Hand-over after the visit to the university space group.

They want to compare a small rubidium clock with satellite navigation in low orbit. They need a three-unit CubeSat with fold-out solar panels, and a table stand to show it with the panels open. We build two a year: one for qualification tests, one to fly.

**Must fit**
- CubeSat Design Specification, three units: 100 x 100 mm over the rails, rails 8.5 mm wide, 340.5 mm long. Each rail end bears on at least 6.5 x 6.5 mm.
- The dispenser allows 6.5 mm beyond the rails at the sides, a nose pocket 64 mm across and 36 mm deep, and 4 kg. The satellite stays electrically dead until it is released.
- Their clock: 77 x 77 x 25 mm, 295 g, 5 V, 5 W. Their receiver: 70 x 46 x 16 mm, 120 g, 5 V, 1.5 W.

**Must do**
- Supply 12 W on average from a 7.2 V battery. An orbit takes 95 minutes, about 60% of it in sun.
- Make a quarter turn about any axis within 30 s.
- Talk to their ground station at 436 MHz.
- Survive 40 g at launch, with no resonance below 90 Hz.
- Work with the panels up to 120 K hotter or colder than the body.
- Let students refold the panels after each test without taking the frame apart.

**Stand**
- Foot no wider than 180 mm. With the panels open, it must not fall over when tilted by 15 degrees.

**Money and maker**
- Parts for one satellite and its stand should stay under 40,000 euros, without the clock and receiver.
- The maker is a small precision machining shop with an electronics bench. There is no budget for injection moulds or press tools, and two people assemble everything by hand.

The designer's answer:

**What the orbit and the launch ask**

1. **Power sets the layout.** 12 W all round the orbit with 60% sun means 12 / 0.6 = 20 W while lit. The 38 minutes of shadow take 12 x 38/60 = 7.6 Wh.

2. **Four wings, hinged round the nose.** An 80 x 40 triple-junction cell gives 1.23 W.
   - Two wings of six cells give 14.8 W, which is too little.
   - Two wings on the long edges, with six cells on the face between them, give 22 W. The electronics could then lose only a tenth.
   - Four wings of six cells open into a flat cross and give 29.5 W, so 68% efficiency is enough.
   - A seventh cell adds 41.5 mm and would carry the folded wing past the rear of the body.

   The cells face outward when folded, so they already give power before the wings open. Two body panels of three cells help while the satellite tumbles.

**A body that is square and opens**

3. **Two side frames and two shear panels.** Each side frame is milled from 6061 with two rails in one piece, so one machine sets their distance. A closed tube would be stiffer, but nobody could reach the plugs inside. The other two walls are flat 2 mm sheet, laser cut. X-braced windows lighten all four.

4. **Decks locate the frames.** Two 92 mm decks and the battery tray drop into channels 92.15 wide. Four dowels each square them, and M2.5 screws hold them. Cables run in a notch 28 wide at the middle of each side.

**Wings that fit in 6.5 mm**

5. **A milled box instead of a plate.** The folded wing spans 285 mm from hinge to tie. A flat 1 mm plate with the cell board on it has a tenth of the box's stiffness and would ring near 35 Hz. So the 7075 wing has a shallow box 68 wide on its back, in three bays that the bonded board closes. Its stiffness is about 16 N m2. With 0.52 kg/m it rings at π/(2 x 0.285²) x √(16/0.52) = 107 Hz. Left solid, the bays would add about 113 g a wing, 450 g in all, and use up the 4 kg.

6. **Height.** The hinge line lies 0.5 over the rails. Leaf 2.8, plate 1 and strip 2 bring the folded wing to 6.3 over the rails.

7. **Spring hinge, no motor.** A torsion spring of 0.9 wire with 24 turns gives 71 mN m folded and 40 mN m open. Hinge drag is estimated at 3 mN m. Two tails of the leaf land on a ledge at 90 degrees, and two sprung pins snap into the bracket. Wires push the pins back for refolding.

8. **A burnt cord holds each wing.** Bought release actuators would eat into the cost aim. A polymer cord over two resistors, a main and a spare, costs almost nothing.
   - Load at the tip: half of 0.15 kg at 40 g is 30 N, plus about 15 N from the rubber pads that steady the wing.
   - Hold: a 14.6 N/mm spring drawn in by 4.1 mm gives 60 N, about 55 N of it square to the wall.
   - Each resistor takes 7.2² / 15 = 3.5 W.

9. **Slots for heat.** At 120 K the wing changes by 285 x 23.6e-6 x 120 = 0.8 mm. Its two posts sit in slots with 1 mm each way. One post fits across to 0.1 mm, and the other works a switch that reports release.

**Turning in 30 seconds**

10. **Wheels, with magnets to unload them.** I take 0.07 kg m2 with the wings open. A quarter turn in 30 s needs 0.5 mN m. A coil of 0.19 A m2 in a field of 30 µT gives 0.006 mN m, so magnets alone take minutes. Three flat motors give 2 mN m each.

11. **Wheels made here.** A ready-made set would weigh on the cost aim, so each is a turned stainless flywheel of 42 x 9.5, driven by a bought motor. At 40 g a wheel of about 85 g loads its bearings with 33 N. A pair of 618/6 bearings, 440 N static each, carries this on a hollow axle. The motor shaft passes through and only transmits torque. A wheel's 2e-5 kg m2 at 6200 rpm store 13 mN m s; the turn needs 0.07 x 0.1 = 7.

**Dead until released, then talking**

12. **Three inhibits.** Two of the four sprung plungers in the front feet, and a pull pin, each hold a power switch open. The pin's head stands 6 over the rails, so it can stay in for loading. A round foot of 10.5 about a plunger of 8.35 would bear on a ring of only 32 mm², where 42 is asked. So each front foot is 12 square, reaches to 0.2 from the rail's sides, and holds a plunger of 4.25 near its inner corner.

13. **Battery.** Four 18650 cells, two in series and two in parallel, hold 4 x 3.6 x 3.4 = 49 Wh. One shadow uses 16%. A 4 W heater is wrapped on them.

14. **Boards and antennas.** Seven 90 mm boards stand 16.6 apart on four rods, with most plugs at their edges, facing the sides. The rear hatch is an eighth board. It carries four tape-measure blades 165 long, near a quarter wave at 436 MHz, rolled up below the rear feet. The navigation patch sits under an acetal radome 54 across, which reaches 5 mm past the front feet.

**A stand that carries it by one rail**

15. **Weight low down.** A solid steel foot 156 across weighs 6.3 kg. With the 3.5 kg satellite centred about 470 up, the whole balances about 180 above the table and tips near 22 degrees. A carbon tube leads up to a cradle screwed to the lowest rail.

**Making two a year without costly tools**
- Milled: frames, end plates, front feet, decks, tray, wings, hinges, and the acetal and PET blocks. Inside corners get cutter radii or reliefs.
- Turned: plungers, pins, posts, wheels, radome and the stand's foot.
- Laser cut: shear panels, battery straps, shims and the amber PET side covers.
- Formed: the nose cover, drawn over a block with 3 degrees of draft. It stands beyond the rails and comes off for launch.
- Bought: cells, motors, bearings, switches, connectors, screws, and the stand's tube.

**Cables**
- Wing leads cross the hinge beside the bracket and are staked on both sides.
- The hatch's leads lie in loops, so it lifts 60 mm before it is unplugged.
- Coaxial cable serves the patch and the radio.

**Order of assembly**
1. Build payload deck, attitude deck, and battery tray with boards. Plug in the harness.
2. Set all three in one side frame. Add the rear plate and the second side frame.
3. Drop in two wings, then screw on the nose.
4. Close the shear panels, each with its wing.
5. Fit hatch, body panels, covers and pull pin.
6. Build the stand and screw the lowest rail into its cradle.

For refolding, the hatch comes off with four screws and three plugs, and new cords are hooked on.

**Check against the brief**
- Rails, length, nose pocket: met (100 x 100, 340.5, 54 of 64 across and 5 of 36 deep).
- Side room: met at rest, 6.3 of 6.5. At 40 g the wing's middle bows out by 5 x 204 N/m x 0.285⁴ / (384 x 16) = 1.1 mm, which brings its cells to 6.5 with nothing to spare; to be tested. Each cord pulls 16 off its wing's middle, so the tip's free side twists outward too, with 0.2 left there. That twist must be calculated, and the box stiffened or the tie centred.
- Rail-end bearing: met, 7.5 square at the rear. At the front, a foot's flat face covers 8.2² - π x 2.3² / 4 = 63 mm² of the rail end. A whole 6.5 x 6.5 fits beside the plunger: its nearest corner lies 1.7 x √2 = 2.4 from the plunger's axis, and the edge of the hole 2.3. **Still open**: the plungers press at the inner corners of the rail ends, with only a quarter of each head over the rail. Before a satellite is released for flight, the dispenser's owner must agree to that place, or the plungers must move.
- 4 kg: met by estimate, 3.5 kg.
- Dead until release: met if the dispenser's face reaches the plungers, with two switches at the feet, and a third until the pin is pulled.
- Clock and receiver: both fit on one deck, 77 square within 92 and 70 x 46 in a pocket of 76.
- 12 W at 7.2 V: not shown yet. The cells give 29.5 W against 20 only when cool and square to the sun; sun angle, heat and charger losses together may take 32%, which has to be worked out. Charger efficiency to be tested.
- Quarter turn in 30 s: met by sum, 0.5 of 2 mN m and 7 of 13 mN m s, if the wheel starts near rest; to be tested.
- 436 MHz link: a link budget is needed first; then to be tested.
- 40 g and 90 Hz: in bending the wings pass by sum, 107 Hz against 90 and 55 N of hold against 45. Their twisting mode is still to be calculated; the whole satellite is to be tested.
- 120 K: the slots allow it, 0.8 of 1 mm; the bonded boards and cells are to be tested, once the bow and bond stress between FR4 and aluminium are known.
- Refolding: met, through the hatch.
- Stand: met, 156 of 180 mm and about 22 degrees against 15.
- Cost: not costed; the parts list must be priced before ordering. Burnt cords, own wheels, tape antennas and standard battery cells serve it.

**Weak spots to settle**
- The wing's blow on its stop is taken as 2.6 N m; without damping it could reach 4.3, for which stop, hinge pin and wing root need a strength sum.
- Half a millimetre of creep in a cord costs 7 N and leaves about 48 against 45, so the nuts need re-tightening before launch. Creep in the dispenser must be measured.
- The cord's melting time, about 10 s, is an estimate, to be timed cold and in vacuum against the 15 s allowed.
- PET film ages in sunlight and atomic oxygen. Unless the group's flight is short enough, the side covers must become coated polyimide.

design.py (build123d, millimetres) builds the pieces and their assembly, and ends with product, the parts list, where each made piece names the folder of its shop programs. Its other words: bodies: what moves as one, the first standing still; joins: how the copies of a body hold; joints: a tree, each at 0 in the pose drawn; after: joints that move first; loose: taken away before the rest moves; stops: copies that meet at the end of a range; followers: pushed along until they touch; springs: their two ends; cables: drawn only; order: each copy with the way it comes from, and how far; show: about six seconds of the product at work; yearly: how many are made in a year; spec: the ratings, loads, sizes and flows of such a product; drives: what moves each axis. Part 1 of 4:

FILE: design.py
"""A three-unit CubeSat with four sprung solar wings, on its exhibition stand."""

import math

from build123d import *


# The satellite's own frame: z out of the radome, origin in the middle of the front face; "aft" is -z.
# On each of its four sides, u runs along the side and v outward.

# ---- Body
BODY = 100  # over the rails, CubeSat Design Specification
RAIL, RAIL_EDGE = 8.5, 1  # width and edge radius of a rail, CubeSat Design Specification
OVER_FEET = 340.5  # three units, CubeSat Design Specification
FOOT_AT, FRONT_FOOT_H, REAR_FOOT_H = 41.5, 8, 8.5  # the first is the plungers' axis
BODY_L = OVER_FEET - FRONT_FOOT_H - REAR_FOOT_H
INNER, WALL, END_T = 92, 2, 3  # room between the walls, their thickness, end plates
RAIL_LEG = (BODY - INNER) / 2
WALL_FRONT, WALL_REAR = 23.2, BODY_L - END_T  # aft; the hinges stand ahead of the walls
SHEAR_W = BODY - 2 * RAIL - 0.2
BAYS, BAY_W, BAY_L, BRACE, BAY_R = (55, 113, 220, 269), 66, 42, 4, 2.5  # X-braced windows under the film
HATCH_AT, HATCH_L = 166, 30  # plain window behind a panel's plug
WALL_SCREW_U = 28
CHANNEL_PLAY, CHANNEL_LEAD = 0.15, 0.5  # the decks drop in between the rails' legs
DOWEL_D, DOWEL_L, DOWEL_IN, DOWEL_U, DOWEL_HOLE = 2, 6, 4.2, 21, 2.05  # ISO 2338: two at each end of a deck square it in the side frames
PILOT, PILOT_H, PILOT_R, PILOT_PLAY = 9, 1.5, 1.5, 0.05  # two corners of the front plate enter the rails

# ---- Threads: pitch, clearance hole, countersink. Screws and nuts are locked with adhesive in metal, and staked with epoxy at plastics
PITCH = {2: 0.4, 2.5: 0.45, 3: 0.5, 6: 1}
CLEAR = {2: 2.2, 2.5: 2.9, 3: 3.4, 6: 6.6}
SINK = {2: 4.5, 2.5: 5.6}
RUN_OUT, POINT = 1, 0.3  # a blind hole is drilled this far past its thread; a drill's point per diameter
LEAD_IN = 0.3  # the chamfer at the mouth of a seat

# ---- Hinge, the same on each wing
HINGE_V, HINGE_AFT, SWING = 50.5, 14.5, 90
PIN_D, PIN_PLAY, PIN_L = 2, 0.04, 67
PIN_GROOVE_D, PIN_GROOVE_W, PIN_GROOVE_AT = 1.5, 0.45, 32.1  # for E-clips DIN 6799
BRACKET_W, CHEEK, BRACKET_T, BRACKET_END = 64, 6, 6, 33
CHEEK_END, CHEEK_OVER, LEDGE_END, RELIEF_D = 17, 2.3, 23, 4
BRACKET_SCREW_AFT, PLATE_SCREW_U, PLATE_SCREW_V, PLATE_SCREW_DEPTH = 28, 29, 43.5, 6
LEAF_W, LEAF_BACK, LEAF_FRONT, LEAF_TAIL, LEAF_END = 51.6, 2, 2.8, 8, 17  # from the hinge line
LEAF_GAP, LEAF_GAP_END, LEAF_R = 27.6, 9.5, 2.5  # room for the spring between the lugs
ROOT_SCREWS = [(u, 13) for u in (-21, 0, 21)]  # tightened with the wing folded and its posts in the wall, which sets it straight
ROOT_STRAP_AT, ROOT_STRAP_L, ROOT_STRAP_T, ROOT_STRAP_R = 5, 14.2, 2, 4  # the grey strap that clamps a wing's root on its leaf
LOCK_R, LOCK_UP, LOCK_BORE, LOCK_DEPTH, LOCK_VENT, LOCK_HOLE = 3.8, 0.25, 2.5, 10, 1, 2  # the holes open outside the separation switches, with 9.5 free before each
LOCK_D, LOCK_L, LOCK_STEM_D, LOCK_TRAVEL = 2.46, 4, 1.4, 2  # to fold a wing, hooked wires push both pins back through the cheeks
LOCK_NOSE_D, LOCK_TIP_D, LOCK_NOSE_L, LOCK_LAND = 1.97, 1.6, 1.6, 0.6  # its cone enters a hole 0.2 out of line; its straight land bears, and does not cam out
LOCK_SHOULDER_U, LOCK_FLOOR_U = BRACKET_W / 2 - CHEEK, LEAF_W / 2 - LOCK_DEPTH
LOCK_SPRING = dict(wire=0.25, outer=2.2, active_coils=9, free_length=7.5, fitted_length=round(LOCK_SHOULDER_U - LOCK_L - LOCK_FLOOR_U, 2))
LOCK_STEM_L = LOCK_SPRING["fitted_length"] - LOCK_TRAVEL
COIL_WIRE, COIL_R, COIL_TURNS, COIL_PITCH, COIL_WOUND = 0.9, 2.05, 24.25, 1, 115  # 40 mN m open, 71 folded
COIL_LEG, COIL_ARM, COIL_DIP, COIL_HOLE = 8, 14, 10, 1  # one leg lies on the bracket; the other dips by degrees into a hole in the leaf
COIL_L = (COIL_TURNS + COIL_DIP / 360) * COIL_PITCH
SLEEVE_D, SLEEVE_BORE, SLEEVE_L = 2.8, 2.05, 27
# Cheeks, lugs and pins are burnished with molybdenum disulphide; the hinge then drags 3 mN m

# ---- Wings and body panels
WING_W, WING_ROOT, WING_TIP, WING_T, WING_R = 82, 3, 291, 1, 1.5  # from the hinge line
CELL_W, CELL_L, CELL_T, CELL_CROP, CELL_PITCH = 80, 40, 0.3, 13.5, 41.5
CELL_GAP = CELL_PITCH - CELL_L
RIB_W, RIB_H, RIB_ROOT, RIB_TIP, RIB_R = 68, 2.5, 17.5, 289, 2  # a box on the wing's back: folded, it rings at over 100 Hz
RIB_FLOOR, RIB_WALL, RIB_BAYS, RIB_BAY_ENDS, RIB_BAY_R, RIB_VENT = 0.8, 1.5, 3, (39, 279), 4, 1.5  # the bonded board closes its vented bays
PAD_D, PAD_U, PAD_R, EAR_D = 5, 36.5, (103, 208), 7  # four rubber pads snub the folded wing; the outer two land in the corners of a body panel's cells
PAD_H, SHORT_PAD_H = 3, 2.5  # on film, and on a body panel: each is 0.7 too high, so the tied wing bows out by 0.5 and presses on them with 25 N
SUN_CELL_W, SUN_CELL_L = 54, 14
LINK_L, LINK_SPINE, LINK_TAB, LINK_TAB_PITCH = 53, 1.1, 7, 18  # the interconnect between two cells
LINK_T, LINK_UP, LINK_OVER, LINK_UNDER = 0.05, 0.15, 1, 2  # a foil, from one cell's front contacts to the back of the next
LINK_BEAM, LINK_SLIT = 0.25, (16, 0.15)  # each tab hangs on two thin beams, which take up the cells' thermal movement
WING_CELLS, WING_BOARD_AT, WING_BOARD_T, WING_LEAD_IN = 6, 19.5, 0.8, 15.5
WING_BOARD_L = WING_LEAD_IN + WING_CELLS * CELL_PITCH + 1
WING_WINDOW, WING_WINDOW_AT, WING_PLUG_AT, WING_LEAD_WAY = (42, 14), (7, 29), (16, 9.5), 5  # for the parts on the board's back
PANEL_CELLS, PANEL_AFT, PANEL_L, PANEL_T, PANEL_LEAD_IN = 3, 122, 152, 1, 21  # the cells lie 1.5 under a straight, folded wing
PANEL_SCREWS = [(u, y) for u in (-37, 37) for y in (7, 146)]
PANEL_PLUG_AT, PANEL_LOOP_U, PANEL_LOOP_AFT = (-10, 37), 28, (167, 176)  # its lead lies in a loop in the wall's window, so that it is plugged 80 off the wall
TIP_L, TIP_W, TIP_H, TIP_EDGE = 40, 6, 2, 1.5  # folded, 6.3 over the rails; the CubeSat Design Specification allows 6.5
POST_U, POST_R = 16, WING_TIP - TIP_W  # tie posts, on the wing's back: one takes the cord, one works a switch
POST_D, POST_NOSE_D, POST_NOSE_L, POST_SPIGOT_L, POST_EYE, POST_EYE_AT = 7, 2.5, 4, 3.3, 0.8, 1.2
POST_PILOT_D, POST_PILOT_L, POST_CONE_L = 4.4, 0.6, 1.2  # a cone leads the cord's post into its slot, which holds the wing across to 0.1
POST_L = HINGE_V + LEAF_FRONT - RIB_H - INNER / 2 - WALL
POST_SEAT, POST_AFT = 2.55, HINGE_AFT + POST_R
POST_PASSES, POST_FLOAT = (4.6, 5), 1  # slots along the wing, so that it may grow or shrink by 1, which is 150 K

# ---- Nose
RADOME_D, RADOME_TOP_D, RADOME_H, RADOME_SIDE, RADOME_EDGE, RADOME_SUNK = 54, 36, 14, 7.5, 2, 1  # it rides in the 64 x 36 end pocket of a 3U+ dispenser
RADOME_ROOM_D, RADOME_ROOM_H, RADOME_SCREW_R, RADOME_SCREW_DEPTH = 38, 10, 23, 5
RADOME_SCREWS = [(RADOME_SCREW_R * math.cos(math.radians(a)), RADOME_SCREW_R * math.sin(math.radians(a))) for a in (90, 210, 330)]
PATCH, PATCH_T, PATCH_PIN, PATCH_FEED, PATCH_HOLE = 25, 4, 3.5, (0, -2.5), 1.3
PATCH_BOARD_D, PATCH_SCREW_R, PATCH_COAX, FEED_D = 37.6, 15.6, (-6, -2.5), 20  # the patch's ground plane; its socket hangs in a window of the front plate
PATCH_SCREWS = [(PATCH_SCREW_R * x, PATCH_SCREW_R * y) for x, y in ((1, 0), (0, 1), (-1, 0), (0, -1))]
COAX_D, GRIP_L, GRIP_W, GRIP_T, GRIP_PITCH, GRIP_GROOVE, GRIP_AT = 1.13, 13, 5, 2.5, 8, (1.5, 1.1), (PATCH_COAX[0], 31)  # a clamp holds the coax behind the plate
GRIP_SCREWS = [(GRIP_AT[0] + s * GRIP_PITCH / 2, GRIP_AT[1]) for s in (-1, 1)]
SENSOR, SENSOR_AT, SENSOR_SCREW_X, SENSOR_EYE, SENSOR_PUPIL, SENSOR_WINDOW = (22, 11, 5.3), (27, -27), 8, 3, 4, 9  # a sun sensor looks through the front plate
SENSOR_SCREWS = [(SENSOR_AT[0] + s * SENSOR_SCREW_X, SENSOR_AT[1]) for s in (-1, 1)]
FILM = 0.5
NOSE_SKIRT, NOSE_REACH, NOSE_DRAFT, NOSE_RIM = 10, 12.5, 3, 5
NOSE_DISH, NOSE_DISH_R, NOSE_SLOPE, NOSE_DIMPLE_D, NOSE_DIMPLE_SLOPE, NOSE_GAP = 72, 8, 52, 13, 30, 0.5
NOSE_WINDOW = SENSOR_WINDOW + 2 * FILM + NOSE_GAP  # the film's opening for the sun sensor stands clear of the window's cone
BLANKET_W, BLANKET_FRONT, BLANKET_GAP, BLANKET_HOLE, BLANKET_PORT = 82.6, 34, 0.5, 9, 12
FRONT_FOOT, FRONT_FOOT_AT, FOOT_EDGE = 12, 43.8, 0.1  # it reaches out to the rail's corner: 6.5 x 6.5 stays whole beside the plunger, CubeSat Design Specification
FOOT_BORE, FOOT_BORE_DEPTH, FOOT_STUB_D, FOOT_GUIDE, STUB_PLAY = 4.4, 6.5, 6, 2.6, 0.04  # each foot bears on its shoulder; its stub is bonded
FOOT_STUB_L = END_T + PILOT_H
PLUNGER_D, PLUNGER_HEAD, PLUNGER_TRAVEL, PLUNGER_COLLAR_D, PLUNGER_STEM_D, PLUNGER_OUT = 4.25, 2.5, 1.5, 3.1, 2.45, 1.5
PLUNGER_GROOVE_D, PLUNGER_GROOVE_W = 1.9, 0.55  # for an E-clip DIN 6799
FOOT_FLOOR, PLUNGER_SEAT = FRONT_FOOT_H - FOOT_BORE_DEPTH, FRONT_FOOT_H + PLUNGER_TRAVEL - PLUNGER_HEAD
PLUNGER_SPRING = dict(wire=0.4, outer=4.1, active_coils=4, free_length=8, fitted_length=PLUNGER_SEAT - FOOT_FLOOR)
REAR_FOOT, REAR_FOOT_AT = 7.5, (BODY - RAIL) / 2  # on the rails' ends, over the 6.5 x 6.5 of the CubeSat Design Specification

# ---- Microswitches: one under each folded wing, and two with a long stroke at the feet
SWITCH_L, SWITCH_H, SWITCH_T, SWITCH_BELOW, SWITCH_PITCH, SWITCH_HOLE = 12.8, 6.5, 5.8, 1.5, 6.5, 2
BUTTON_X, BUTTON_D, BUTTON_FREE, BUTTON_TRAVEL, BUTTON_PRESSED = -1.5, 1.6, 5.9, 0.7, 0.55  # it clicks at 0.4
KILL_L, KILL_T, KILL_X, KILL_FREE, KILL_TRAVEL, KILL_PRESSED = 13.3, 5.3, -2.6, 7, 1.9, 1.45  # it clicks at 0.6
TERMINALS, TERMINAL_L = (-5.08, 0, 5.08), 3.5
KILL_U, KILL_V = -FOOT_AT - KILL_X, 38.3
KILL_AFT = FOOT_STUB_L + PLUNGER_OUT + PLUNGER_TRAVEL - KILL_PRESSED + KILL_FREE
MOUNT_L, MOUNT_T, MOUNT_H, MOUNT_U, MOUNT_SCREWS, MOUNT_SCREW_DEPTH = 17, 5.6, 12, -36.5, (0, 6), 4
SHIM_T = 0.5  # picked from 0.1 to 1 at assembly, so that a switch stays open until its plunger stands 0.85 out
STOW_V = INNER / 2 + WALL - POST_NOSE_L + BUTTON_PRESSED - BUTTON_FREE
TERMINAL_T, TERMINAL_W, TERMINAL_V = 0.5, 1.2, 0.6 - SWITCH_BELOW - TERMINAL_L
STOW_SLOT = (2.4, 1)  # a wing switch slides 0.5 each way in its slots, and is soldered 0.15 past its click against the folded wing

# ---- Decks
DECK_H, DECK_FLOOR, DECK_POCKET, DECK_POCKET_R, DECK_R, DECK_THREAD = 8, 3, 76, 5.5, 2, 5
NOTCH_W, NOTCH_V, NOTCH_R, LANE_V = 28, 41, 3.5, 43.5  # the cable way in the middle of each side
PAYLOAD_AFT, ATTITUDE_AFT = 78, 148  # their flat faces
CLOCK, CLOCK_H, CLOCK_PLUG = 77, 25, (-25, 6)
CLOCK_SCREWS = [(x, y) for x in (-32, 32) for y in (-32, 32)]
RECEIVER_L, RECEIVER_W, RECEIVER_H, RECEIVER_Y, RECEIVER_CASE_L, RECEIVER_FLANGE = 70, 46, 16, -4, 58, 3.5
RECEIVER_PLUG, RECEIVER_JACK, UNIT_PLUG_H = (20, 2), (6, 10), 2
RECEIVER_SCREWS = [(x, RECEIVER_Y + y) for x in (-32, 32) for y in (-16, 16)]
PAYLOAD_WINDOW = (46, 30)

# ---- Wheels and torque rods
MOTOR_D, MOTOR_L, MOTOR_BOSS_D, MOTOR_BOSS_L, MOTOR_SHAFT_D, MOTOR_SEAT = 26, 12, 8, 1.5, 3, 8.1
MOTOR_SCREWS = [(8.5 * math.cos(math.radians(a)), 8.5 * math.sin(math.radians(a))) for a in (90, 210, 330)]
BEARING_BORE, BEARING_D, BEARING_W, INNER_RING_D, OUTER_RING_BORE = 6, 13, 3.5, 8, 11  # 618/6, ISO 15: a pair, back to back, carries each wheel; the motor only turns it
AXLE_BORE, AXLE_FLANGE_D, AXLE_FLANGE_T, AXLE_COLLAR_D, AXLE_SPIGOT_D, AXLE_SPIGOT_L = 3.4, 24, 2, 7.6, 8.06, 1.2  # a hollow axle round the motor's shaft
AXLE_SEAT, AXLE_THREAD, AXLE_RELIEF_D, AXLE_RELIEF_W = 3.2, 1.8, 5.2, 0.8  # from the bracket to the first bearing; M6 x 0.5
AXLE_NUT_AT, FINE_PITCH, FINE_NUT_H = AXLE_SEAT + 2 * BEARING_W, 0.5, 1.8
AXLE_L = AXLE_NUT_AT + FINE_NUT_H + 0.2
WHEEL_D, WHEEL_L, WHEEL_ROOM_D, WHEEL_WEB, WHEEL_AT, WHEEL_LIP_D = 42, 9.5, 33, 7, 2.5, 11.5  # each wheel is balanced with its cap, on its bearings, to G 2.5, ISO 21940
CAP_D, CAP_H, CAP_WEB, CAP_ROOM_D, CAP_PLAY, CAP_SCREW_R, CAP_THREAD = 24, 4.2, 1.2, 11.5, 0.02, 9, 4.5  # the outer bearing stands out of the wheel and centres the cap
CAP_SCREWS = [(CAP_SCREW_R * math.cos(math.radians(a)), CAP_SCREW_R * math.sin(math.radians(a))) for a in (0, 120, 240)]
CAP_AT, CAP_HUB_D, CAP_HUB_H = WHEEL_AT + WHEEL_WEB, 8, 2.3
CAP_SLOT, SHAFT_FLAT, SHAFT_FLAT_L = (4.5, 2.5), 0.4, 4  # the shaft's flats float in the slot, bedded in silicone, and pass nothing but torque
WHEEL_OFF, WHEEL_OUT, WHEEL_UP, WHEEL_RPM = 14, 22, 23, 6200
STAY_W, STAY_T, STAY_SCREW_X, STAY_SCREW_Z = 40, DECK_FLOOR, 16.5, -6  # the bracket of an upright wheel
CORE_D, CORE_L, CORE_SEAT, WINDING_D, WINDING_L = 5.7, 70, 5.8, 9, 50
ROD_OUT, ROD_SHIFT, ROD_UP = 33, -6, 9
AIR_COIL_T, AIR_COIL_H, AIR_COIL_Z = 1.4, 12, 1  # the third axis: 0.19 A m2 round the battery's tub, without a core and 90 from the clock
SADDLE_W, SADDLE_T = 10, 6
SADDLE_AT = (WINDING_L + SADDLE_T) / 2 + 0.2
SADDLE_SCREWS = [p for s in (-SADDLE_AT, SADDLE_AT) for p in ((ROD_OUT, ROD_SHIFT + s), (ROD_SHIFT + s, ROD_OUT))]
STAY_SCREWS = [p for s in (-STAY_SCREW_X, STAY_SCREW_X) for p in ((WHEEL_OUT + STAY_SCREW_Z, s - WHEEL_OFF), (WHEEL_OFF - s, WHEEL_OUT + STAY_SCREW_Z))]

# ---- Battery and board stack
BOARD, BOARD_T, BOARD_R, BOARD_HOLE, SPACER_L, FIRST_SPACER_L = 90, 1.6, 3, 3.2, 15, 6
STACK = ["Battery", "Power", "Attitude", "Computer", "Payload", "Radio", "Release"]
RELEASE_AFT = POST_AFT - SWITCH_T / 2 - BOARD_T  # the last board brings its switches under the tie posts
BOARD_AFT = {name: RELEASE_AFT - (len(STACK) - 1 - k) * (SPACER_L + BOARD_T) for k, name in enumerate(STACK)}
RODS, ROD_L, ROD_IN, ROD_GUIDE = [(x, y) for x in (-40, 40) for y in (-37, 37)], 136, 6, 3.2
BUS_Y, BUS_PINS, BUS_PITCH, BUS_HOLE, BUS_PIN, BUS_H = -29, 52, 2.54, 1, 0.64, 11  # as one half of the PC/104 bus
BUS_TAIL, BUS_SHORT_TAIL, BUS_DEPTH = 12.2, 3, 7.5  # the tails pass through their board and 6.6 into the socket below; the lowest has short ones
RELEASE_NOTCH_W = 18
TRAY_H, TRAY_WALL, TRAY_ROOM, TRAY_ROOM_R, TRAY_LEAD_D = 22, 2, (75, 78), 3.5, 10
TRAY_AFT = BOARD_AFT["Battery"] - FIRST_SPACER_L - TRAY_H
HEATER_W, HEATER_T, HEATER_WRAP = 52, 0.3, 60  # the mat is wrapped so many degrees up each side of each cell, and touches nothing else
BATTERY_D, BATTERY_L, BATTERY_PITCH = 18.4, 65, 18.6  # 18650, IEC 61960
BATTERY_Z, BATTERIES = 13.5, [k * BATTERY_PITCH for k in (1.5, 0.5, -0.5, -1.5)]
TRAY_LEAD = (20, -BATTERY_PITCH)
STRAP_T, STRAP_W, STRAP_OVER, STRAP_TAB, STRAP_SLOT = 0.3, 7, 4, 3, (4, 1)
STRAP_UP = TRAY_H + FIRST_SPACER_L + BOARD_T + 1 - BATTERY_Z
STRAPS = [(-(BATTERY_L + STRAP_T) / 2, 0), ((BATTERY_L + STRAP_T) / 2, BATTERY_PITCH), ((BATTERY_L + STRAP_T) / 2, -BATTERY_PITCH)]
STRAP_SLOTS = [(x + math.copysign(STRAP_SLOT[1] - STRAP_T, x) / 2, y) for x, y in STRAPS]  # each tab lies against the inner wall of its plated slot
HOLDER_W, HOLDER_T, HOLDER_BELOW, HOLDER_EAR_T, HOLDER_REACH, HOLDER_SCREW_Y = 76.6, 8, 10.8, 3, 45.5, 42.5  # two insulating holders hang the pack from the tray's rim
HOLDER_SEAT, HOLDER_DEPTH, HOLDER_SLOT, HOLDER_R, HOLDER_RELIEF = 18.7, 5, 8, 2, 3.2  # the cells' ends and straps are potted in them with silicone
HOLDER_X = BATTERY_L / 2 + STRAP_T - HOLDER_DEPTH + HOLDER_T / 2
HOLDER_SCREWS = [(x, y) for x in (-HOLDER_X, HOLDER_X) for y in (-HOLDER_SCREW_Y, HOLDER_SCREW_Y)]
PLUG_PITCH, PLUG_H, PLUG_V, FLAT_PLUG_H, FLAT_PLUG_L, COAX_V, COAX_U, COAX_H = 1.25, 5.7, 35.5, 3.4, 6, 36, -4, 1.6
PLUGS = {  # board, ways, side, and u of the socket and of its cable's lane: each lies at the edge and is plugged from outside the stack
    "wing 1": ("Power", 4, 0, 6.5), "wing 2": ("Power", 4, 1, 6.5), "wing 3": ("Power", 4, 2, 6.5), "wing 4": ("Power", 4, 2, -6.5),
    "panel 1": ("Power", 4, 0, -6.5), "panel 2": ("Power", 4, 1, -6.5),
    "heater": ("Battery", 6, 2, 0), "switch 1": ("Battery", 2, 1, 9.7), "switch 2": ("Battery", 2, 1, -9.7), "pull pin": ("Battery", 2, 1, 0),
    "rod Y": ("Attitude", 2, 0, 12), "rod X": ("Attitude", 2, 1, 12), "coil Z": ("Attitude", 2, 2, 12),
    "wheel X": ("Attitude", 6, 0, -3), "wheel Y": ("Attitude", 6, 1, -3), "wheel Z": ("Attitude", 6, 2, -3),
    "clock": ("Payload", 6, 2, 9.5), "receiver": ("Payload", 6, 2, -9.5),
    "sun sensor": ("Computer", 4, 0, 2), "release out": ("Computer", 8, 1, -4), "service out": ("Computer", 8, 2, 0),
}
UPRIGHT_PLUGS = {  # board, ways, x and y: these are reached through the hatch
    "release in": ("Release", 8, -2, 26), "burn out": ("Release", 4, 2, -26), "burn in": ("Antenna", 4, 0, 29), "service in": ("Antenna", 8, 0, -29),
}
BURN_D, BURN_L, BURN_LEAD, BURN_SPAN, BURN_OFF = 2.4, 6.3, 0.55, 10.16, 0.8  # resistors whose bodies melt the cords; the antenna's stand off their board
BURN_V, BURN_MIDDLE, BURN_HOLE, BURN_TAIL = (41, 36), 2.5, 0.8, BOARD_T + 0.5  # a main and a spare under each wing's cord, and under the antenna's
BURN_SADDLE, BURN_GROOVE = (14, 9, 2.5), (2, 0.5)  # it bears a wing's two resistors, and holds their tops above the post's eye wherever that floats
BURN_SEAT = BURN_SADDLE[2] - BURN_GROOVE[1]
CORD_D, CORD_H = 0.4, 4  # a wing's cord is a loop, tied on the bench; it is hooked below the resistors' tops, so that it bears on both
BURN_H = BURN_OFF + BURN_D + CORD_D / 2
TENSION_V, TENSION_W, TENSION_WALL, TENSION_H, TENSION_FLOOR, TENSION_LIP, TENSION_LIP_H = 20, 13, 4, 7, 1, 1.5, 2.2  # the bracket of a cord's tensioner
TENSION_UP, TENSION_GUIDE, TENSION_PITCH, TENSION_ROD_L = 3.5, 2.7, 8.4, 32
TENSION_TRAVEL, TENSION_SET = 4, 3.5  # two nuts draw the loop tight until the spring is 14.5 long: 60 N, and 7 N less for 0.5 of creep
CORD_SPRING = dict(wire=1.1, outer=5.7, active_coils=9, free_length=18.6, fitted_length=18)  # with the cord cut, it holds the hook against the bracket
HOOK_L, HOOK_W, HOOK_H, HOOK_PLAY, HOOK_THREAD, HOOK_ROD_IN, HOOK_R = 8, 5, 6.5, 0.1, 4, 3.6, 0.5
HOOK_NOTCH, HOOK_NOTCH_AT, HOOK_LEAN = 2, 5.6, 12  # the notch leans, so that the pull draws the loop down into it
SMALL_WASHER_T, SMALL_NUT_H = 0.5, 2

# ---- Rear end
HATCH, HATCH_R, HATCH_PLAY, HATCH_SCREW, HATCH_THREAD = 86, 7, 0.2, (-21, 40), 4.5  # the antenna's board: it comes off, with three plugs, to hook on the cords
CORD_PASS, CORD_PASS_AT = 3, 6.5
HATCH_COAX, SERVICE_AT, EYE_AT = (27, -3), (30, -27), (-30, 27)  # inside, the radio's plug; outside, between the rolls
TAPE_L, TAPE_W, TAPE_T, TAPE_PITCH = 165, 6, 0.12, 0.3  # a quarter wave at 436 MHz; from turn to turn of its roll
REEL_R, REEL_V, TAPE_ROOT, TAPE_SCREW_V, TAPE_SCREW_DEPTH = 12.5, 35, 15, 18.7, 5.5  # each tape is rolled up from its tip, and unrolls straight out between two feet
TAG_RING, TAG_T, TAG_L, TAG_W, TAG_EYE, TAG_SLOT = 4.2, 0.3, 9, 2.2, 1, (4, 1.5)  # a solder tag feeds each tape at its bared root, and passes clear through the hatch
INSERT_D, INSERT_L, WAVE_T = 3, 4, 0.5  # the screw clamps tag and tape on a brass insert, under a spring washer
FEED_WIRE_D, FEED_WIRE_AT, FEED_WIRE_HOLE = 0.5, (-19, TAPE_SCREW_V), 0.8  # a bent, stranded wire from the tag to the board takes up the hub's thermal movement
HUB_V, HUB_H, HUB_BORE, HUB_R, HUB_WAY = 22.4, 7, 18, 2.5, 3.5
LID_W, LID_V, LID_T = 30, 48, 1.2  # the antenna deck stays below the rear feet
HUB_SCREWS = [(5, 16), (-16, 5), (-5, -16), (16, -5)]
JACK_AFT, JACK_HOLE, JACK_NECK, JACK_NECK_L, JACK_BORE, JACK_REACH, JACK_DEEP = 310.5, 6.2, 6, 4.5, 3.6, 14, 10  # in the +x wall, behind the folded wing's tip
JACK_ROOM, JACK_ROOM_DEPTH = 14, 3  # in the rear plate's rim
PULL_D, PULL_L, PULL_HEAD_D, PULL_HEAD_L, PULL_WAIST_D, PULL_EYE = 3.5, 13.5, 7, 5.5, 2.7, 2  # as a 3.5 mm jack plug, IEC 60603-11; 6 over the rails, so it stays in for loading

# ---- Stand
NOSE_DOWN, ROLL, RAIL_HEIGHT, STAND_AFT = 19, 41, 393, 123
BASE_D, BASE_SIDE, BASE_TOP_D, BASE_H, BASE_EDGE = 156, 33, 95, 48, 1  # solid steel: with the wings open, the whole tips at 22 degrees
BASE_SEAT_DEPTH, BASE_POCKET_D, BASE_POCKET_DEPTH, BASE_PLAY, WASHER_T = 30, 20, 9, 0.1, 1.6
TUBE_D, TUBE_BORE, TUBE_L = 24, 20, 350
TUBE_Z = BASE_H - BASE_SEAT_DEPTH
SPIGOT_D, SPIGOT_L, PLUG_L, PLUG_THREAD = 19.9, 35, 25, 16  # bonded in the tube
NECK_D, NECK_L, COLLAR_L = 14, 17, 3
CRADLE_L, CRADLE_T, CRADLE_LEG, CRADLE_SCREW_U, CRADLE_SCREWS = 44, 4, 8.7, 44, (-15, 15)  # clear of the folded wings

# ---- Places
UP, DOWN = (Align.CENTER, Align.CENTER, Align.MIN), (Align.CENTER, Align.CENTER, Align.MAX)
FLIP = Rot(0, 180, 0)
LEAN = Rot(90 + NOSE_DOWN, 0, 0) * Rot(0, 0, ROLL)
CRADLE = Pos(0, 0, RAIL_HEIGHT) * LEAN  # on the edge of the lowest rail
SAT = CRADLE * Pos(BODY / 2, BODY / 2, STAND_AFT)
TURNS = [Rot(0, 0, 90 * k - 90) for k in range(4)]  # the sides +x, +y, -x, -y
SIDES = [SAT * turn for turn in TURNS]
WALLS = [side * Pos(0, INNER / 2, 0) * Rot(-90, 0, 0) for side in SIDES]  # x along u, y aft, z outward
WINGS = [side * Pos(0, HINGE_V, -HINGE_AFT) for side in SIDES]  # x along the hinge, y toward the tip


def facing(at, way):
    """The place at a point, with z along a way."""
    return Plane(at, z_dir=way).location


def aft(far):
    """The place of a piece whose top looks to the rear."""
    return SAT * Pos(0, 0, -far) * FLIP


def on_board(side, u, v):
    """The place on top of a stack board at u, v of a side, with y outward."""
    return Rot(0, 0, 90 - 90 * side) * Pos(-u, v, BOARD_T)


# ---- Holes, as their tools leave them: the mouth at the origin, the hole toward -z

def turned(outline):
    with BuildPart() as solid:
        with BuildSketch(Plane.XZ):
            Polygon(*outline, align=None)
        revolve(axis=Axis.Z)
    return solid.part


def drilled(d, depth):
    return turned([(0, 0), (0, -depth - POINT * d), (d / 2, -depth), (d / 2, 0)])


def seat(d, depth):
    return turned([(0, 0), (0, -depth - POINT * d), (d / 2, -depth), (d / 2, -LEAD_IN), (d / 2 + LEAD_IN, 0)])


def tapped(d, depth):
    core, floor = d - PITCH[d], -depth - RUN_OUT * max(1, d / 3)
    return turned([(0, 0), (0, floor - POINT * core), (core / 2, floor), (core / 2, -depth), (d / 2, -depth), (d / 2, 0)])


def countersunk(d, depth):
    return turned([(0, 0), (0, -depth), (CLEAR[d] / 2, -depth), (CLEAR[d] / 2, (CLEAR[d] - SINK[d]) / 2), (SINK[d] / 2, 0)])


def cut(hole, places):
    with Locations(*places):
        add(hole, mode=Mode.SUBTRACT)


def on_top(points, z):
    return [Pos(x, y, z) for x, y in points]


def from_below(points, z=0):
    return [Pos(x, y, z) * FLIP for x, y in points]


def rim_holes(z):
    """Two in each side of a deck, for the walls' screws."""
    return [turn * facing((u, INNER / 2, z), (0, 1, 0)) for turn in TURNS for u in (-WALL_SCREW_U, WALL_SCREW_U)]


def dowel_holes(z):
    """Two in each of the sides that lie on a side frame."""
    return [turn * facing((u, INNER / 2, z), (0, 1, 0)) for turn in TURNS[::2] for u in (-DOWEL_U, DOWEL_U)]


def flat(place):
    return tuple(place.position)[:2]


# ---- Frame

DECK_RIMS = (PAYLOAD_AFT + DECK_H / 2, ATTITUDE_AFT - DECK_H / 2, TRAY_AFT + TRAY_H - DECK_H / 2)
WALL_SCREWS = [(u, far) for far in (*DECK_RIMS, WALL_REAR - DECK_H / 2, BRACKET_SCREW_AFT) for u in (-WALL_SCREW_U, WALL_SCREW_U)]
WALL_DOWELS = [(u, far) for far in DECK_RIMS for u in (-DOWEL_U, DOWEL_U)]
WALL_PANEL_HOLES = [(u, PANEL_AFT + y) for u, y in PANEL_SCREWS]
WALL_POST_HOLES = [(-POST_U, POST_AFT), (POST_U, POST_AFT)]
RAIL_FACE_HOLES = [(-CRADLE_SCREW_U, STAND_AFT + s) for s in CRADLE_SCREWS]
RAIL_SIDE_HOLES = [facing((-BODY / 2, STAND_AFT + s, CRADLE_SCREW_U - INNER / 2), (-1, 0, 0)) for s in CRADLE_SCREWS]


def wall_windows():
    slope = math.degrees(math.atan2(BAY_L, BAY_W))
    with BuildSketch() as bay:
        Rectangle(BAY_W, BAY_L)
        for angle in (slope, -slope):
            Rectangle(BODY, BRACE, rotation=angle, mode=Mode.SUBTRACT)
        fillet(bay.vertices(), BAY_R)
    with BuildSketch() as windows:
        with Locations(*[(0, far) for far in BAYS]):
            add(bay.sketch)
        with Locations((0, HATCH_AT)):
            RectangleRounded(BAY_W, HATCH_L, 2 * BAY_R)
    return windows.sketch


def post_slots():
    with BuildSketch() as slots:
        for at, width in zip(WALL_POST_HOLES, POST_PASSES):
            with Locations(at):
                SlotCenterToCenter(2 * POST_FLOAT, width, rotation=90)
    return slots.sketch


def pierce_wall():
    extrude(wall_windows(), amount=WALL, dir=(0, 0, 1), mode=Mode.SUBTRACT)
    cut(countersunk(2.5, WALL), on_top(WALL_SCREWS, WALL))
    cut(drilled(2, WALL), on_top(WALL_PANEL_HOLES, WALL))
    extrude(post_slots(), amount=WALL, dir=(0, 0, 1), mode=Mode.SUBTRACT)


def make_side_frame():
    with BuildPart() as frame:
        with BuildSketch(Plane.XZ.offset(-END_T)) as section:
            with Locations((0, RAIL_LEG)):
                Rectangle(BODY, RAIL, align=(Align.CENTER, Align.MAX))
                fillet(section.vertices().group_by(Axis.Y)[-1], RAIL_EDGE)
                Rectangle(BODY - 2 * RAIL, RAIL_LEG - WALL, align=(Align.CENTER, Align.MAX), mode=Mode.SUBTRACT)
            Rectangle(INNER + CHANNEL_PLAY, RAIL, align=(Align.CENTER, Align.MAX), mode=Mode.SUBTRACT)
            chamfer([v for v in section.vertices().group_by(Axis.Y)[0] if abs(v.X) < BODY / 2 - 1], CHANNEL_LEAD)
        extrude(amount=END_T - WALL_REAR)
        with BuildSketch():  # room for the hinge
            RectangleRounded(BODY - 2 * RAIL, 2 * WALL_FRONT, NOTCH_R)
        extrude(amount=WALL, mode=Mode.SUBTRACT)
        pierce_wall()
        cut(drilled(3, RAIL_LEG), on_top(RAIL_FACE_HOLES, RAIL_LEG) + RAIL_SIDE_HOLES)  # for the stand
        cut(drilled(DOWEL_HOLE, WALL), on_top(WALL_DOWELS, WALL))
        cut(drilled(JACK_HOLE, WALL), on_top([(0, JACK_AFT)], WALL))
    return frame.part


def make_shear_panel():
    with BuildPart() as panel:
        with BuildSketch():
            with Locations((0, WALL_FRONT)):
                RectangleRounded(SHEAR_W, WALL_REAR - WALL_FRONT, 1, align=(Align.CENTER, Align.MIN))
        extrude(amount=WALL)
        pierce_wall()
    return panel.part


def notched_square(size, corner, notch):
    with BuildSketch() as outline:
        RectangleRounded(size, size, corner)
        with PolarLocations(NOTCH_V, 4):
            RectangleRounded(4 * NOTCH_R, notch, NOTCH_R, align=(Align.MIN, Align.CENTER), mode=Mode.SUBTRACT)
    return outline.sketch


def deck_blank():
    with BuildPart() as deck:
        extrude(notched_square(INNER, DECK_R, NOTCH_W), amount=DECK_H)
        with BuildSketch(Plane.XY.offset(DECK_FLOOR)):
            RectangleRounded(DECK_POCKET, DECK_POCKET, DECK_POCKET_R)
        extrude(amount=DECK_H, mode=Mode.SUBTRACT)
        cut(tapped(2.5, DECK_THREAD), rim_holes(DECK_H / 2))
        cut(seat(DOWEL_D, DOWEL_IN + RUN_OUT), dowel_holes(DECK_H / 2))
    return deck.part


def make_payload_deck():
    with BuildPart() as deck:
        add(deck_blank())
        with BuildSketch():
            with Locations((0, RECEIVER_Y)):
                RectangleRounded(*PAYLOAD_WINDOW, DECK_POCKET_R)
        extrude(amount=DECK_FLOOR, mode=Mode.SUBTRACT)
        cut(drilled(CLEAR[3], DECK_FLOOR), on_top(CLOCK_SCREWS, DECK_FLOOR))
        cut(drilled(2.5, DECK_FLOOR), on_top(RECEIVER_SCREWS, DECK_FLOOR))
    return deck.part


FLAT_WHEEL = (-WHEEL_OFF, -WHEEL_OFF)
FLAT_MOTOR_SCREWS = [(x - WHEEL_OFF, y - WHEEL_OFF) for x, y in MOTOR_SCREWS]


def make_attitude_deck():
    with BuildPart() as deck:
        add(deck_blank())
        cut(seat(MOTOR_SEAT, DECK_FLOOR), from_below([FLAT_WHEEL]) + on_top([FLAT_WHEEL], DECK_FLOOR))
        cut(drilled(CLEAR[2], DECK_FLOOR), on_top(FLAT_MOTOR_SCREWS, DECK_FLOOR))
        cut(drilled(2.5, DECK_FLOOR), on_top(STAY_SCREWS, DECK_FLOOR))
        cut(countersunk(2.5, DECK_FLOOR), on_top(SADDLE_SCREWS, DECK_FLOOR))
    return deck.part


def tub(wall):
    with BuildSketch() as outline:
        RectangleRounded(*[size + 2 * wall for size in TRAY_ROOM], TRAY_ROOM_R + wall)
    return outline.sketch


def make_battery_tray():
    with BuildPart() as tray:
        extrude(tub(TRAY_WALL), amount=TRAY_H - DECK_H)
        extrude(Pos(0, 0, TRAY_H - DECK_H) * notched_square(INNER, DECK_R, NOTCH_W), amount=DECK_H)
        with BuildSketch(Plane.XY.offset(TRAY_WALL)):
            RectangleRounded(*TRAY_ROOM, TRAY_ROOM_R)
        extrude(amount=TRAY_H, mode=Mode.SUBTRACT)
        cut(tapped(2.5, DECK_THREAD), rim_holes(TRAY_H - DECK_H / 2))
        cut(drilled(3, DECK_H), on_top(RODS, TRAY_H))
        cut(seat(DOWEL_D, DOWEL_IN + RUN_OUT), dowel_holes(TRAY_H - DECK_H / 2))
        cut(drilled(2.5, DECK_H), on_top(HOLDER_SCREWS, TRAY_H))
        cut(drilled(TRAY_LEAD_D, TRAY_WALL), on_top([TRAY_LEAD], TRAY_WALL))
    return tray.part


FEET = [(x, y) for x, y in ((FOOT_AT, FOOT_AT), (-FOOT_AT, -FOOT_AT), (-FOOT_AT, FOOT_AT), (FOOT_AT, -FOOT_AT))]
FOOT_TURNS = [Rot(0, 0, angle) for angle in (0, 180, 90, -90)]  # the broad side of each foot lies over its rail
PLATE_SCREWS = [flat(turn * Pos(u, PLATE_SCREW_V)) for turn in TURNS for u in (-PLATE_SCREW_U, PLATE_SCREW_U)]
PLATE_MOUNT_SCREWS = [flat(turn * Pos(MOUNT_U + s, KILL_V - MOUNT_T / 2)) for turn in TURNS[::2] for s in MOUNT_SCREWS]
PILOTS = [(s * ((INNER - PILOT) / 2 - PILOT_PLAY), -s * ((INNER - PILOT) / 2 - PILOT_PLAY)) for s in (-1, 1)]


def make_front_plate():
    with BuildPart() as plate:
        with BuildSketch():
            RectangleRounded(BODY, BODY, RAIL_EDGE)
        extrude(amount=-END_T)
        with BuildSketch(Plane.XY.offset(-END_T)):
            with Locations(*PILOTS):
                RectangleRounded(PILOT, PILOT, PILOT_R)
        extrude(amount=-PILOT_H)
        chamfer(plate.edges().group_by(Axis.Z)[0], LEAD_IN)
        Cylinder(RADOME_D / 2 + 0.1, RADOME_SUNK, align=DOWN, mode=Mode.SUBTRACT)
        Hole(FEED_D / 2)
        cut(seat(FOOT_STUB_D, FOOT_STUB_L), on_top(FEET, 0))
        cut(countersunk(2.5, END_T), on_top(PLATE_SCREWS, 0))
        cut(countersunk(2, END_T), on_top(PLATE_MOUNT_SCREWS, 0) + from_below(RADOME_SCREWS, -END_T))
        cut(drilled(2, END_T), on_top(SENSOR_SCREWS + PATCH_SCREWS + GRIP_SCREWS, 0))
        with Locations(SENSOR_AT):
            CounterSinkHole(SENSOR_PUPIL / 2, SENSOR_WINDOW / 2, counter_sink_angle=90)
    return plate.part


REAR_FEET = [(x, y) for x in (-REAR_FOOT_AT, REAR_FOOT_AT) for y in (-REAR_FOOT_AT, REAR_FOOT_AT)]
HATCH_SCREWS = [flat(FLIP * turn * Pos(*HATCH_SCREW)) for turn in TURNS]


def make_rear_plate():
    with BuildPart() as plate:
        with BuildSketch():
            RectangleRounded(BODY, BODY, RAIL_EDGE)
        extrude(amount=END_T)
        with BuildSketch(Plane.XY.offset(END_T)):
            RectangleRounded(INNER, INNER, DECK_R)
        extrude(amount=DECK_H)
        chamfer(plate.edges().group_by(Axis.Z)[-1], CHANNEL_LEAD)
        with BuildSketch():
            with Locations(*REAR_FEET):
                RectangleRounded(REAR_FOOT, REAR_FOOT, RAIL_EDGE)
        extrude(amount=-REAR_FOOT_H)
        with BuildSketch():
            RectangleRounded(DECK_POCKET, DECK_POCKET, DECK_POCKET_R + 1.5)
        extrude(amount=END_T + DECK_H, mode=Mode.SUBTRACT)
        with BuildSketch():  # the hatch lies flush
            RectangleRounded(HATCH + HATCH_PLAY, HATCH + HATCH_PLAY, HATCH_R)
        extrude(amount=BOARD_T, mode=Mode.SUBTRACT)
        with Locations((INNER / 2, 0, END_T + DECK_H)):
            Box(INNER - DECK_POCKET + 2, JACK_ROOM, JACK_ROOM_DEPTH, align=DOWN, mode=Mode.SUBTRACT)
        cut(tapped(2.5, DECK_THREAD), rim_holes(END_T + DECK_H / 2))
        cut(seat(ROD_GUIDE, END_T + DECK_H), on_top(RODS, END_T + DECK_H))  # the stack's rods slide here as they warm
        cut(tapped(2, HATCH_THREAD), from_below(HATCH_SCREWS, BOARD_T))
    return plate.part


def make_front_foot():
    with BuildPart() as foot:
        with BuildSketch():
            with Locations((FRONT_FOOT_AT - FOOT_AT, FRONT_FOOT_AT - FOOT_AT)):
                RectangleRounded(FRONT_FOOT, FRONT_FOOT, RAIL_EDGE)
        extrude(amount=FRONT_FOOT_H)
        Cylinder((FOOT_STUB_D - STUB_PLAY) / 2, FOOT_STUB_L, align=DOWN)
        chamfer(foot.edges().group_by(Axis.Z)[0], 0.3)
        with Locations((0, 0, FRONT_FOOT_H)):
            CounterBoreHole(FOOT_GUIDE / 2, FOOT_BORE / 2, FOOT_BORE_DEPTH)
        chamfer(foot.edges().group_by(Axis.Z)[-1], FOOT_EDGE)
    return foot.part

def make_foot_plunger():
    with BuildPart() as plunger:
        with Locations((0, 0, PLUNGER_SEAT)):
            Cylinder(PLUNGER_D / 2, PLUNGER_HEAD, align=UP)
            Cylinder(PLUNGER_COLLAR_D / 2, PLUNGER_SEAT - FOOT_FLOOR - PLUNGER_TRAVEL, align=DOWN)
            Cylinder(PLUNGER_STEM_D / 2, PLUNGER_SEAT + FOOT_STUB_L + PLUNGER_OUT, align=DOWN)
        chamfer(plunger.edges().group_by(Axis.Z)[-1], 0.4)
        chamfer(plunger.edges().group_by(Axis.Z)[0], 0.2)
        with BuildSketch(Plane.XY.offset(-FOOT_STUB_L + 0.05)):
            Circle(PLUNGER_STEM_D)
            Circle(PLUNGER_GROOVE_D / 2, mode=Mode.SUBTRACT)
        extrude(amount=-PLUNGER_GROOVE_W, mode=Mode.SUBTRACT)
    return plunger.part


def coil_spring(wire, outer, fitted_length, **_):
    with BuildPart() as spring:
        Cylinder(outer / 2, fitted_length, align=UP)
        Cylinder(outer / 2 - wire, fitted_length, align=UP, mode=Mode.SUBTRACT)
    return spring.part


def make_plunger_spring():
    return coil_spring(**PLUNGER_SPRING)


MOUNT_SWITCH_HOLES = [facing((KILL_U - MOUNT_U + s * SWITCH_PITCH / 2, MOUNT_T / 2, END_T + SHIM_T - KILL_AFT), (0, 1, 0)) for s in (-1, 1)]


def make_switch_mount():
    with BuildPart() as mount:
        with BuildSketch():
            RectangleRounded(MOUNT_L, MOUNT_T, 0.5)
        extrude(amount=-MOUNT_H)
        cut(tapped(2, MOUNT_SCREW_DEPTH), [Pos(s, 0, 0) for s in MOUNT_SCREWS])
        cut(drilled(2, MOUNT_T), MOUNT_SWITCH_HOLES)
    return mount.part


def make_switch_shim():
    with BuildPart() as shim:
        with BuildSketch():
            RectangleRounded(MOUNT_L, MOUNT_T, 0.5)
            with Locations(*[(s, 0) for s in MOUNT_SCREWS]):
                Circle(CLEAR[2] / 2, mode=Mode.SUBTRACT)
        extrude(amount=SHIM_T)
    return shim.part


# ---- Nose and wrap

def make_radome():
    with BuildPart() as radome:
        with BuildSketch(Plane.XZ) as section:
            Polygon((0, 0), (RADOME_D / 2, 0), (RADOME_D / 2, RADOME_SIDE), (RADOME_TOP_D / 2, RADOME_H), (0, RADOME_H), align=None)
            fillet([v for v in section.vertices() if v.X > 0 and v.Y > 0], RADOME_EDGE)
        revolve(axis=Axis.Z)
        Cylinder(RADOME_ROOM_D / 2, RADOME_ROOM_H, align=UP, mode=Mode.SUBTRACT)
        cut(tapped(2, RADOME_SCREW_DEPTH), from_below(RADOME_SCREWS))
    return radome.part


def make_patch_board():
    with BuildPart() as board:
        Cylinder(PATCH_BOARD_D / 2, BOARD_T, align=UP)
        with Locations(*PATCH_SCREWS):
            Hole(CLEAR[2] / 2)
        with Locations(PATCH_FEED):
            Hole(PATCH_HOLE / 2)
    return board.part


def make_coax_clamp():
    with BuildPart() as clamp:
        with BuildSketch():
            RectangleRounded(GRIP_L, GRIP_W, 1)
            with GridLocations(GRIP_PITCH, 0, 2, 1):
                Circle(CLEAR[2] / 2, mode=Mode.SUBTRACT)
        extrude(amount=-GRIP_T)
        Box(GRIP_GROOVE[0], GRIP_W, GRIP_GROOVE[1], align=DOWN, mode=Mode.SUBTRACT)
    return clamp.part


def nose_form(skin, depth):
    """All that lies under the nose blanket, skin further out, and down to depth behind the front face."""
    reach = NOSE_REACH + skin + (depth - NOSE_SKIRT) * math.tan(math.radians(NOSE_DRAFT))
    inset = skin * math.tan(math.radians(45 - NOSE_SLOPE / 2))
    with BuildPart() as form:
        with BuildSketch(Plane.XY.offset(-depth)):
            RectangleRounded(2 * (FOOT_AT + reach), 2 * (FOOT_AT + reach), reach)
        extrude(amount=depth + NOSE_RIM + skin, taper=NOSE_DRAFT)
        fillet(form.edges().group_by(Axis.Z)[-1], NOSE_RIM + skin)
        with BuildSketch(Plane.XY.offset(skin)):  # the dish between the four bolsters
            RectangleRounded(NOSE_DISH - 2 * inset, NOSE_DISH - 2 * inset, NOSE_DISH_R - inset)
        extrude(amount=NOSE_RIM + 1, taper=-NOSE_SLOPE, mode=Mode.SUBTRACT)
        floor = NOSE_DIMPLE_D / 2 - skin * math.tan(math.radians(45 - NOSE_DIMPLE_SLOPE / 2))
        with Locations(*on_top(FEET, skin)):  # it is drawn down round each foot
            Cone(floor, floor + (NOSE_RIM + 1) * math.tan(math.radians(NOSE_DIMPLE_SLOPE)), NOSE_RIM + 1, align=UP, mode=Mode.SUBTRACT)
    return form.part


def make_nose_blanket():
    with BuildPart() as blanket:
        add(nose_form(FILM, NOSE_SKIRT))
        add(nose_form(0, NOSE_SKIRT + 1), mode=Mode.SUBTRACT)
        Hole((RADOME_D + NOSE_GAP) / 2)
        with BuildSketch():
            with GridLocations(2 * FRONT_FOOT_AT, 2 * FRONT_FOOT_AT, 2, 2):
                RectangleRounded(FRONT_FOOT + NOSE_GAP, FRONT_FOOT + NOSE_GAP, RAIL_EDGE + NOSE_GAP / 2)
        extrude(amount=NOSE_RIM + 1, both=True, mode=Mode.SUBTRACT)
        with Locations(SENSOR_AT):
            Hole(NOSE_WINDOW / 2)
    return blanket.part


def side_blanket(start, end, port=False):
    with BuildPart() as blanket:
        with BuildSketch():
            with Locations((0, start)):
                RectangleRounded(BLANKET_W, end - start, 1, align=(Align.CENTER, Align.MIN))
            if end > POST_AFT:
                with Locations(*WALL_POST_HOLES):
                    Circle(BLANKET_HOLE / 2, mode=Mode.SUBTRACT)
            if port:
                with Locations((0, JACK_AFT)):
                    Circle(BLANKET_PORT / 2, mode=Mode.SUBTRACT)
        extrude(amount=FILM)
    return blanket.part


def make_long_blanket():
    return side_blanket(BLANKET_FRONT, WALL_REAR)


def make_front_blanket():
    return side_blanket(BLANKET_FRONT, PANEL_AFT - BLANKET_GAP)


def make_rear_blanket():
    return side_blanket(PANEL_AFT + PANEL_L + BLANKET_GAP, WALL_REAR)


def make_port_blanket():
    return side_blanket(PANEL_AFT + PANEL_L + BLANKET_GAP, WALL_REAR, port=True)


# ---- Hinge

AXIS_Z = HINGE_V - INNER / 2  # the hinge line, outside the wall's inner face
LEDGE_AFT = HINGE_AFT + LEAF_BACK
BRACKET_PIN_HOLES = [facing((s * BRACKET_W / 2, HINGE_AFT, AXIS_Z), (s, 0, 0)) for s in (-1, 1)]
BRACKET_LOCK_HOLES = [facing((s * BRACKET_W / 2, HINGE_AFT - LOCK_UP, AXIS_Z - LOCK_R), (s, 0, 0)) for s in (-1, 1)]
BRACKET_PLATE_HOLES = [facing((s * PLATE_SCREW_U, END_T, PLATE_SCREW_V - INNER / 2), (0, -1, 0)) for s in (-1, 1)]
BRACKET_WALL_HOLES = [(s * WALL_SCREW_U, BRACKET_SCREW_AFT) for s in (-1, 1)]
BRACKET_RELIEFS = [(s * (LOCK_SHOULDER_U - RELIEF_D / 2), LEDGE_AFT) for s in (-1, 1)]


def make_hinge_bracket():
    with BuildPart() as bracket:
        with BuildSketch(Plane.YZ):
            Polygon((END_T, -BRACKET_T), (BRACKET_END, -BRACKET_T), (BRACKET_END, 0), (LEDGE_END, 0), (LEDGE_END, WALL), (CHEEK_END, WALL),
                    (CHEEK_END, AXIS_Z + CHEEK_OVER), (END_T, AXIS_Z + CHEEK_OVER), align=None)
        extrude(amount=BRACKET_W / 2, both=True)
        with Locations((0, 0, WALL)):  # between the cheeks; the leaf's tails land on the ledge behind
            Box(2 * LOCK_SHOULDER_U, 2 * LEDGE_AFT, 4 * BRACKET_T, mode=Mode.SUBTRACT)
            Box(2 * LOCK_SHOULDER_U, 2 * BRACKET_END, BRACKET_T, align=UP, mode=Mode.SUBTRACT)
        with Locations(*BRACKET_RELIEFS):
            Hole(RELIEF_D / 2)
        cut(seat(PIN_D, CHEEK), BRACKET_PIN_HOLES)
        cut(drilled(LOCK_HOLE, CHEEK), BRACKET_LOCK_HOLES)
        cut(tapped(2.5, PLATE_SCREW_DEPTH), BRACKET_PLATE_HOLES)
        cut(drilled(2.5, BRACKET_T), on_top(BRACKET_WALL_HOLES, 0))
    return bracket.part


LUG = (LEAF_W - LEAF_GAP) / 2
LEAF_PIN_HOLES = [facing((s * LEAF_W / 2, 0, 0), (s, 0, 0)) for s in (-1, 1)]
LEAF_LOCK_HOLES = [facing((s * LEAF_W / 2, -LOCK_R, LOCK_UP), (s, 0, 0)) for s in (-1, 1)]
COIL_ARM_ROOT = Rot(-COIL_DIP, 0, 0) * facing((COIL_L / 2, 0, COIL_R), (0, 1, 0))  # where the spring's moving leg leaves its coils
LEAF_SPRING_HOLE = COIL_ARM_ROOT * Pos(0, 0, LEAF_END + 0.5)


def make_hinge_leaf():
    with BuildPart() as leaf:
        with BuildSketch(Plane.XY.offset(-LEAF_BACK)) as outline:
            with Locations((0, -LEAF_TAIL)):
                Rectangle(LEAF_W, LEAF_TAIL + LEAF_END, align=(Align.CENTER, Align.MIN))
                fillet(outline.vertices().group_by(Axis.Y)[-1], LEAF_R)
                RectangleRounded(LEAF_GAP, 2 * (LEAF_TAIL + LEAF_GAP_END), LEAF_R, mode=Mode.SUBTRACT)
        extrude(amount=LEAF_BACK + LEAF_FRONT)
        cut(seat(PIN_D, LUG), LEAF_PIN_HOLES)
        cut(drilled(COIL_HOLE, LEAF_END - LEAF_GAP_END + 2), [LEAF_SPRING_HOLE])
        with Locations(*LEAF_LOCK_HOLES):
            CounterBoreHole(LOCK_VENT / 2, LOCK_BORE / 2, LOCK_DEPTH, LUG)
        with Locations(*ROOT_SCREWS):
            Hole(2.5 / 2)
    return leaf.part


def make_hinge_pin():
    with BuildPart() as pin:
        Cylinder((PIN_D - PIN_PLAY) / 2, PIN_L)
        chamfer(pin.edges().filter_by(GeomType.CIRCLE), 0.3)
        with BuildSketch(*[Plane.XY.offset(s * (PIN_GROOVE_AT + PIN_GROOVE_W / 2)) for s in (-1, 1)]):
            Circle(PIN_D)
            Circle(PIN_GROOVE_D / 2, mode=Mode.SUBTRACT)
        extrude(amount=PIN_GROOVE_W / 2, both=True, mode=Mode.SUBTRACT)
    return pin.part


COIL_FIXED_TIP, COIL_MOVING_TIP = (-COIL_L / 2, -COIL_R, -COIL_LEG), tuple((COIL_ARM_ROOT * Pos(0, 0, COIL_ARM)).position)


def make_hinge_spring():
    with BuildPart() as spring:
        with BuildSketch(Plane.XY) as coils:
            with Locations((0, COIL_R)):
                SlotCenterToCenter(COIL_L, COIL_WIRE)
        revolve(axis=Axis.X)
        for root, length in ((Pos(*COIL_FIXED_TIP), COIL_LEG), (COIL_ARM_ROOT, COIL_ARM)):
            with Locations(root):
                Cylinder(COIL_WIRE / 2 - 0.005, length, align=UP)
    return spring.part


def make_spring_sleeve():
    with BuildPart() as sleeve:
        Cylinder(SLEEVE_D / 2, SLEEVE_L)
        Hole(SLEEVE_BORE / 2)
    return sleeve.part


def make_lock_pin():
    with BuildPart() as pin:
        Cylinder(LOCK_NOSE_D / 2, LOCK_LAND, align=UP)
        with Locations((0, 0, LOCK_LAND)):
            Cone(LOCK_NOSE_D / 2, LOCK_TIP_D / 2, LOCK_NOSE_L - LOCK_LAND, align=UP)
        Cylinder(LOCK_D / 2, LOCK_L, align=DOWN)
        Cylinder(LOCK_STEM_D / 2, LOCK_L + LOCK_STEM_L, align=DOWN)
        chamfer(pin.edges().group_by(Axis.Z)[-1], 0.15)
    return pin.part


def make_lock_spring():
    return coil_spring(**LOCK_SPRING)


# ---- Wings and body panels

WING_POSTS, WING_PADS = [(-POST_U, POST_R), (POST_U, POST_R)], [(s * PAD_U, r) for r in PAD_R for s in (-1, 1)]
RIB_PITCH = (RIB_W - RIB_WALL) / RIB_BAYS
RIB_VENTS = [((k - (RIB_BAYS - 1) / 2) * RIB_PITCH, RIB_BAY_ENDS[0] + 2 * RIB_BAY_R) for k in range(RIB_BAYS)]


def rib_outline():
    with BuildSketch() as outline:
        with Locations((0, RIB_ROOT)):
            RectangleRounded(RIB_W, RIB_TIP - RIB_ROOT, RIB_R, align=(Align.CENTER, Align.MIN))
        with Locations(*[(0, r) for r in PAD_R]):
            SlotCenterToCenter(2 * PAD_U, EAR_D)
        fillet([v for v in outline.vertices() if min(abs(v.Y - r) for r in PAD_R) < EAR_D and abs(v.X) < PAD_U - 1], RIB_R)
    return outline.sketch


def make_wing_plate():
    with BuildPart() as plate:
        with BuildSketch():
            with Locations((0, WING_ROOT)):
                RectangleRounded(WING_W, WING_TIP - WING_ROOT, WING_R, align=(Align.CENTER, Align.MIN))
        extrude(amount=WING_T)
        extrude(rib_outline(), amount=-RIB_H)
        with BuildSketch(Plane.XY.offset(WING_T)):
            with Locations((0, sum(RIB_BAY_ENDS) / 2)), GridLocations(RIB_PITCH, 0, RIB_BAYS, 1):
                RectangleRounded(RIB_PITCH - RIB_WALL, RIB_BAY_ENDS[1] - RIB_BAY_ENDS[0], RIB_BAY_R)
        extrude(amount=RIB_FLOOR - WING_T - RIB_H, mode=Mode.SUBTRACT)
        with BuildSketch(Plane.XY.offset(WING_T)):
            with Locations(WING_WINDOW_AT):
                RectangleRounded(*WING_WINDOW, RIB_BAY_R)
        extrude(amount=-WING_T - RIB_H, mode=Mode.SUBTRACT)
        with Locations((WING_WINDOW_AT[0], WING_WINDOW_AT[1], 0)):  # the lead's way out
            Box(WING_W / 2, WING_LEAD_WAY, RIB_H, align=(Align.MIN, Align.CENTER, Align.MAX), mode=Mode.SUBTRACT)
        for points, d in ((ROOT_SCREWS, CLEAR[2.5]), (WING_POSTS, POST_SEAT), (RIB_VENTS, RIB_VENT)):
            with Locations(*points):
                Hole(d / 2)
    return plate.part


def make_root_strap():
    with BuildPart() as strap:
        with BuildSketch() as outline:
            with Locations((0, ROOT_STRAP_AT)):
                Rectangle(WING_W, ROOT_STRAP_L, align=(Align.CENTER, Align.MIN))
            fillet(outline.vertices().group_by(Axis.Y)[-1], ROOT_STRAP_R)
            fillet(outline.vertices().group_by(Axis.Y)[0], WING_R)
        extrude(amount=ROOT_STRAP_T)
        cut(countersunk(2.5, ROOT_STRAP_T), on_top(ROOT_SCREWS, ROOT_STRAP_T))
    return strap.part
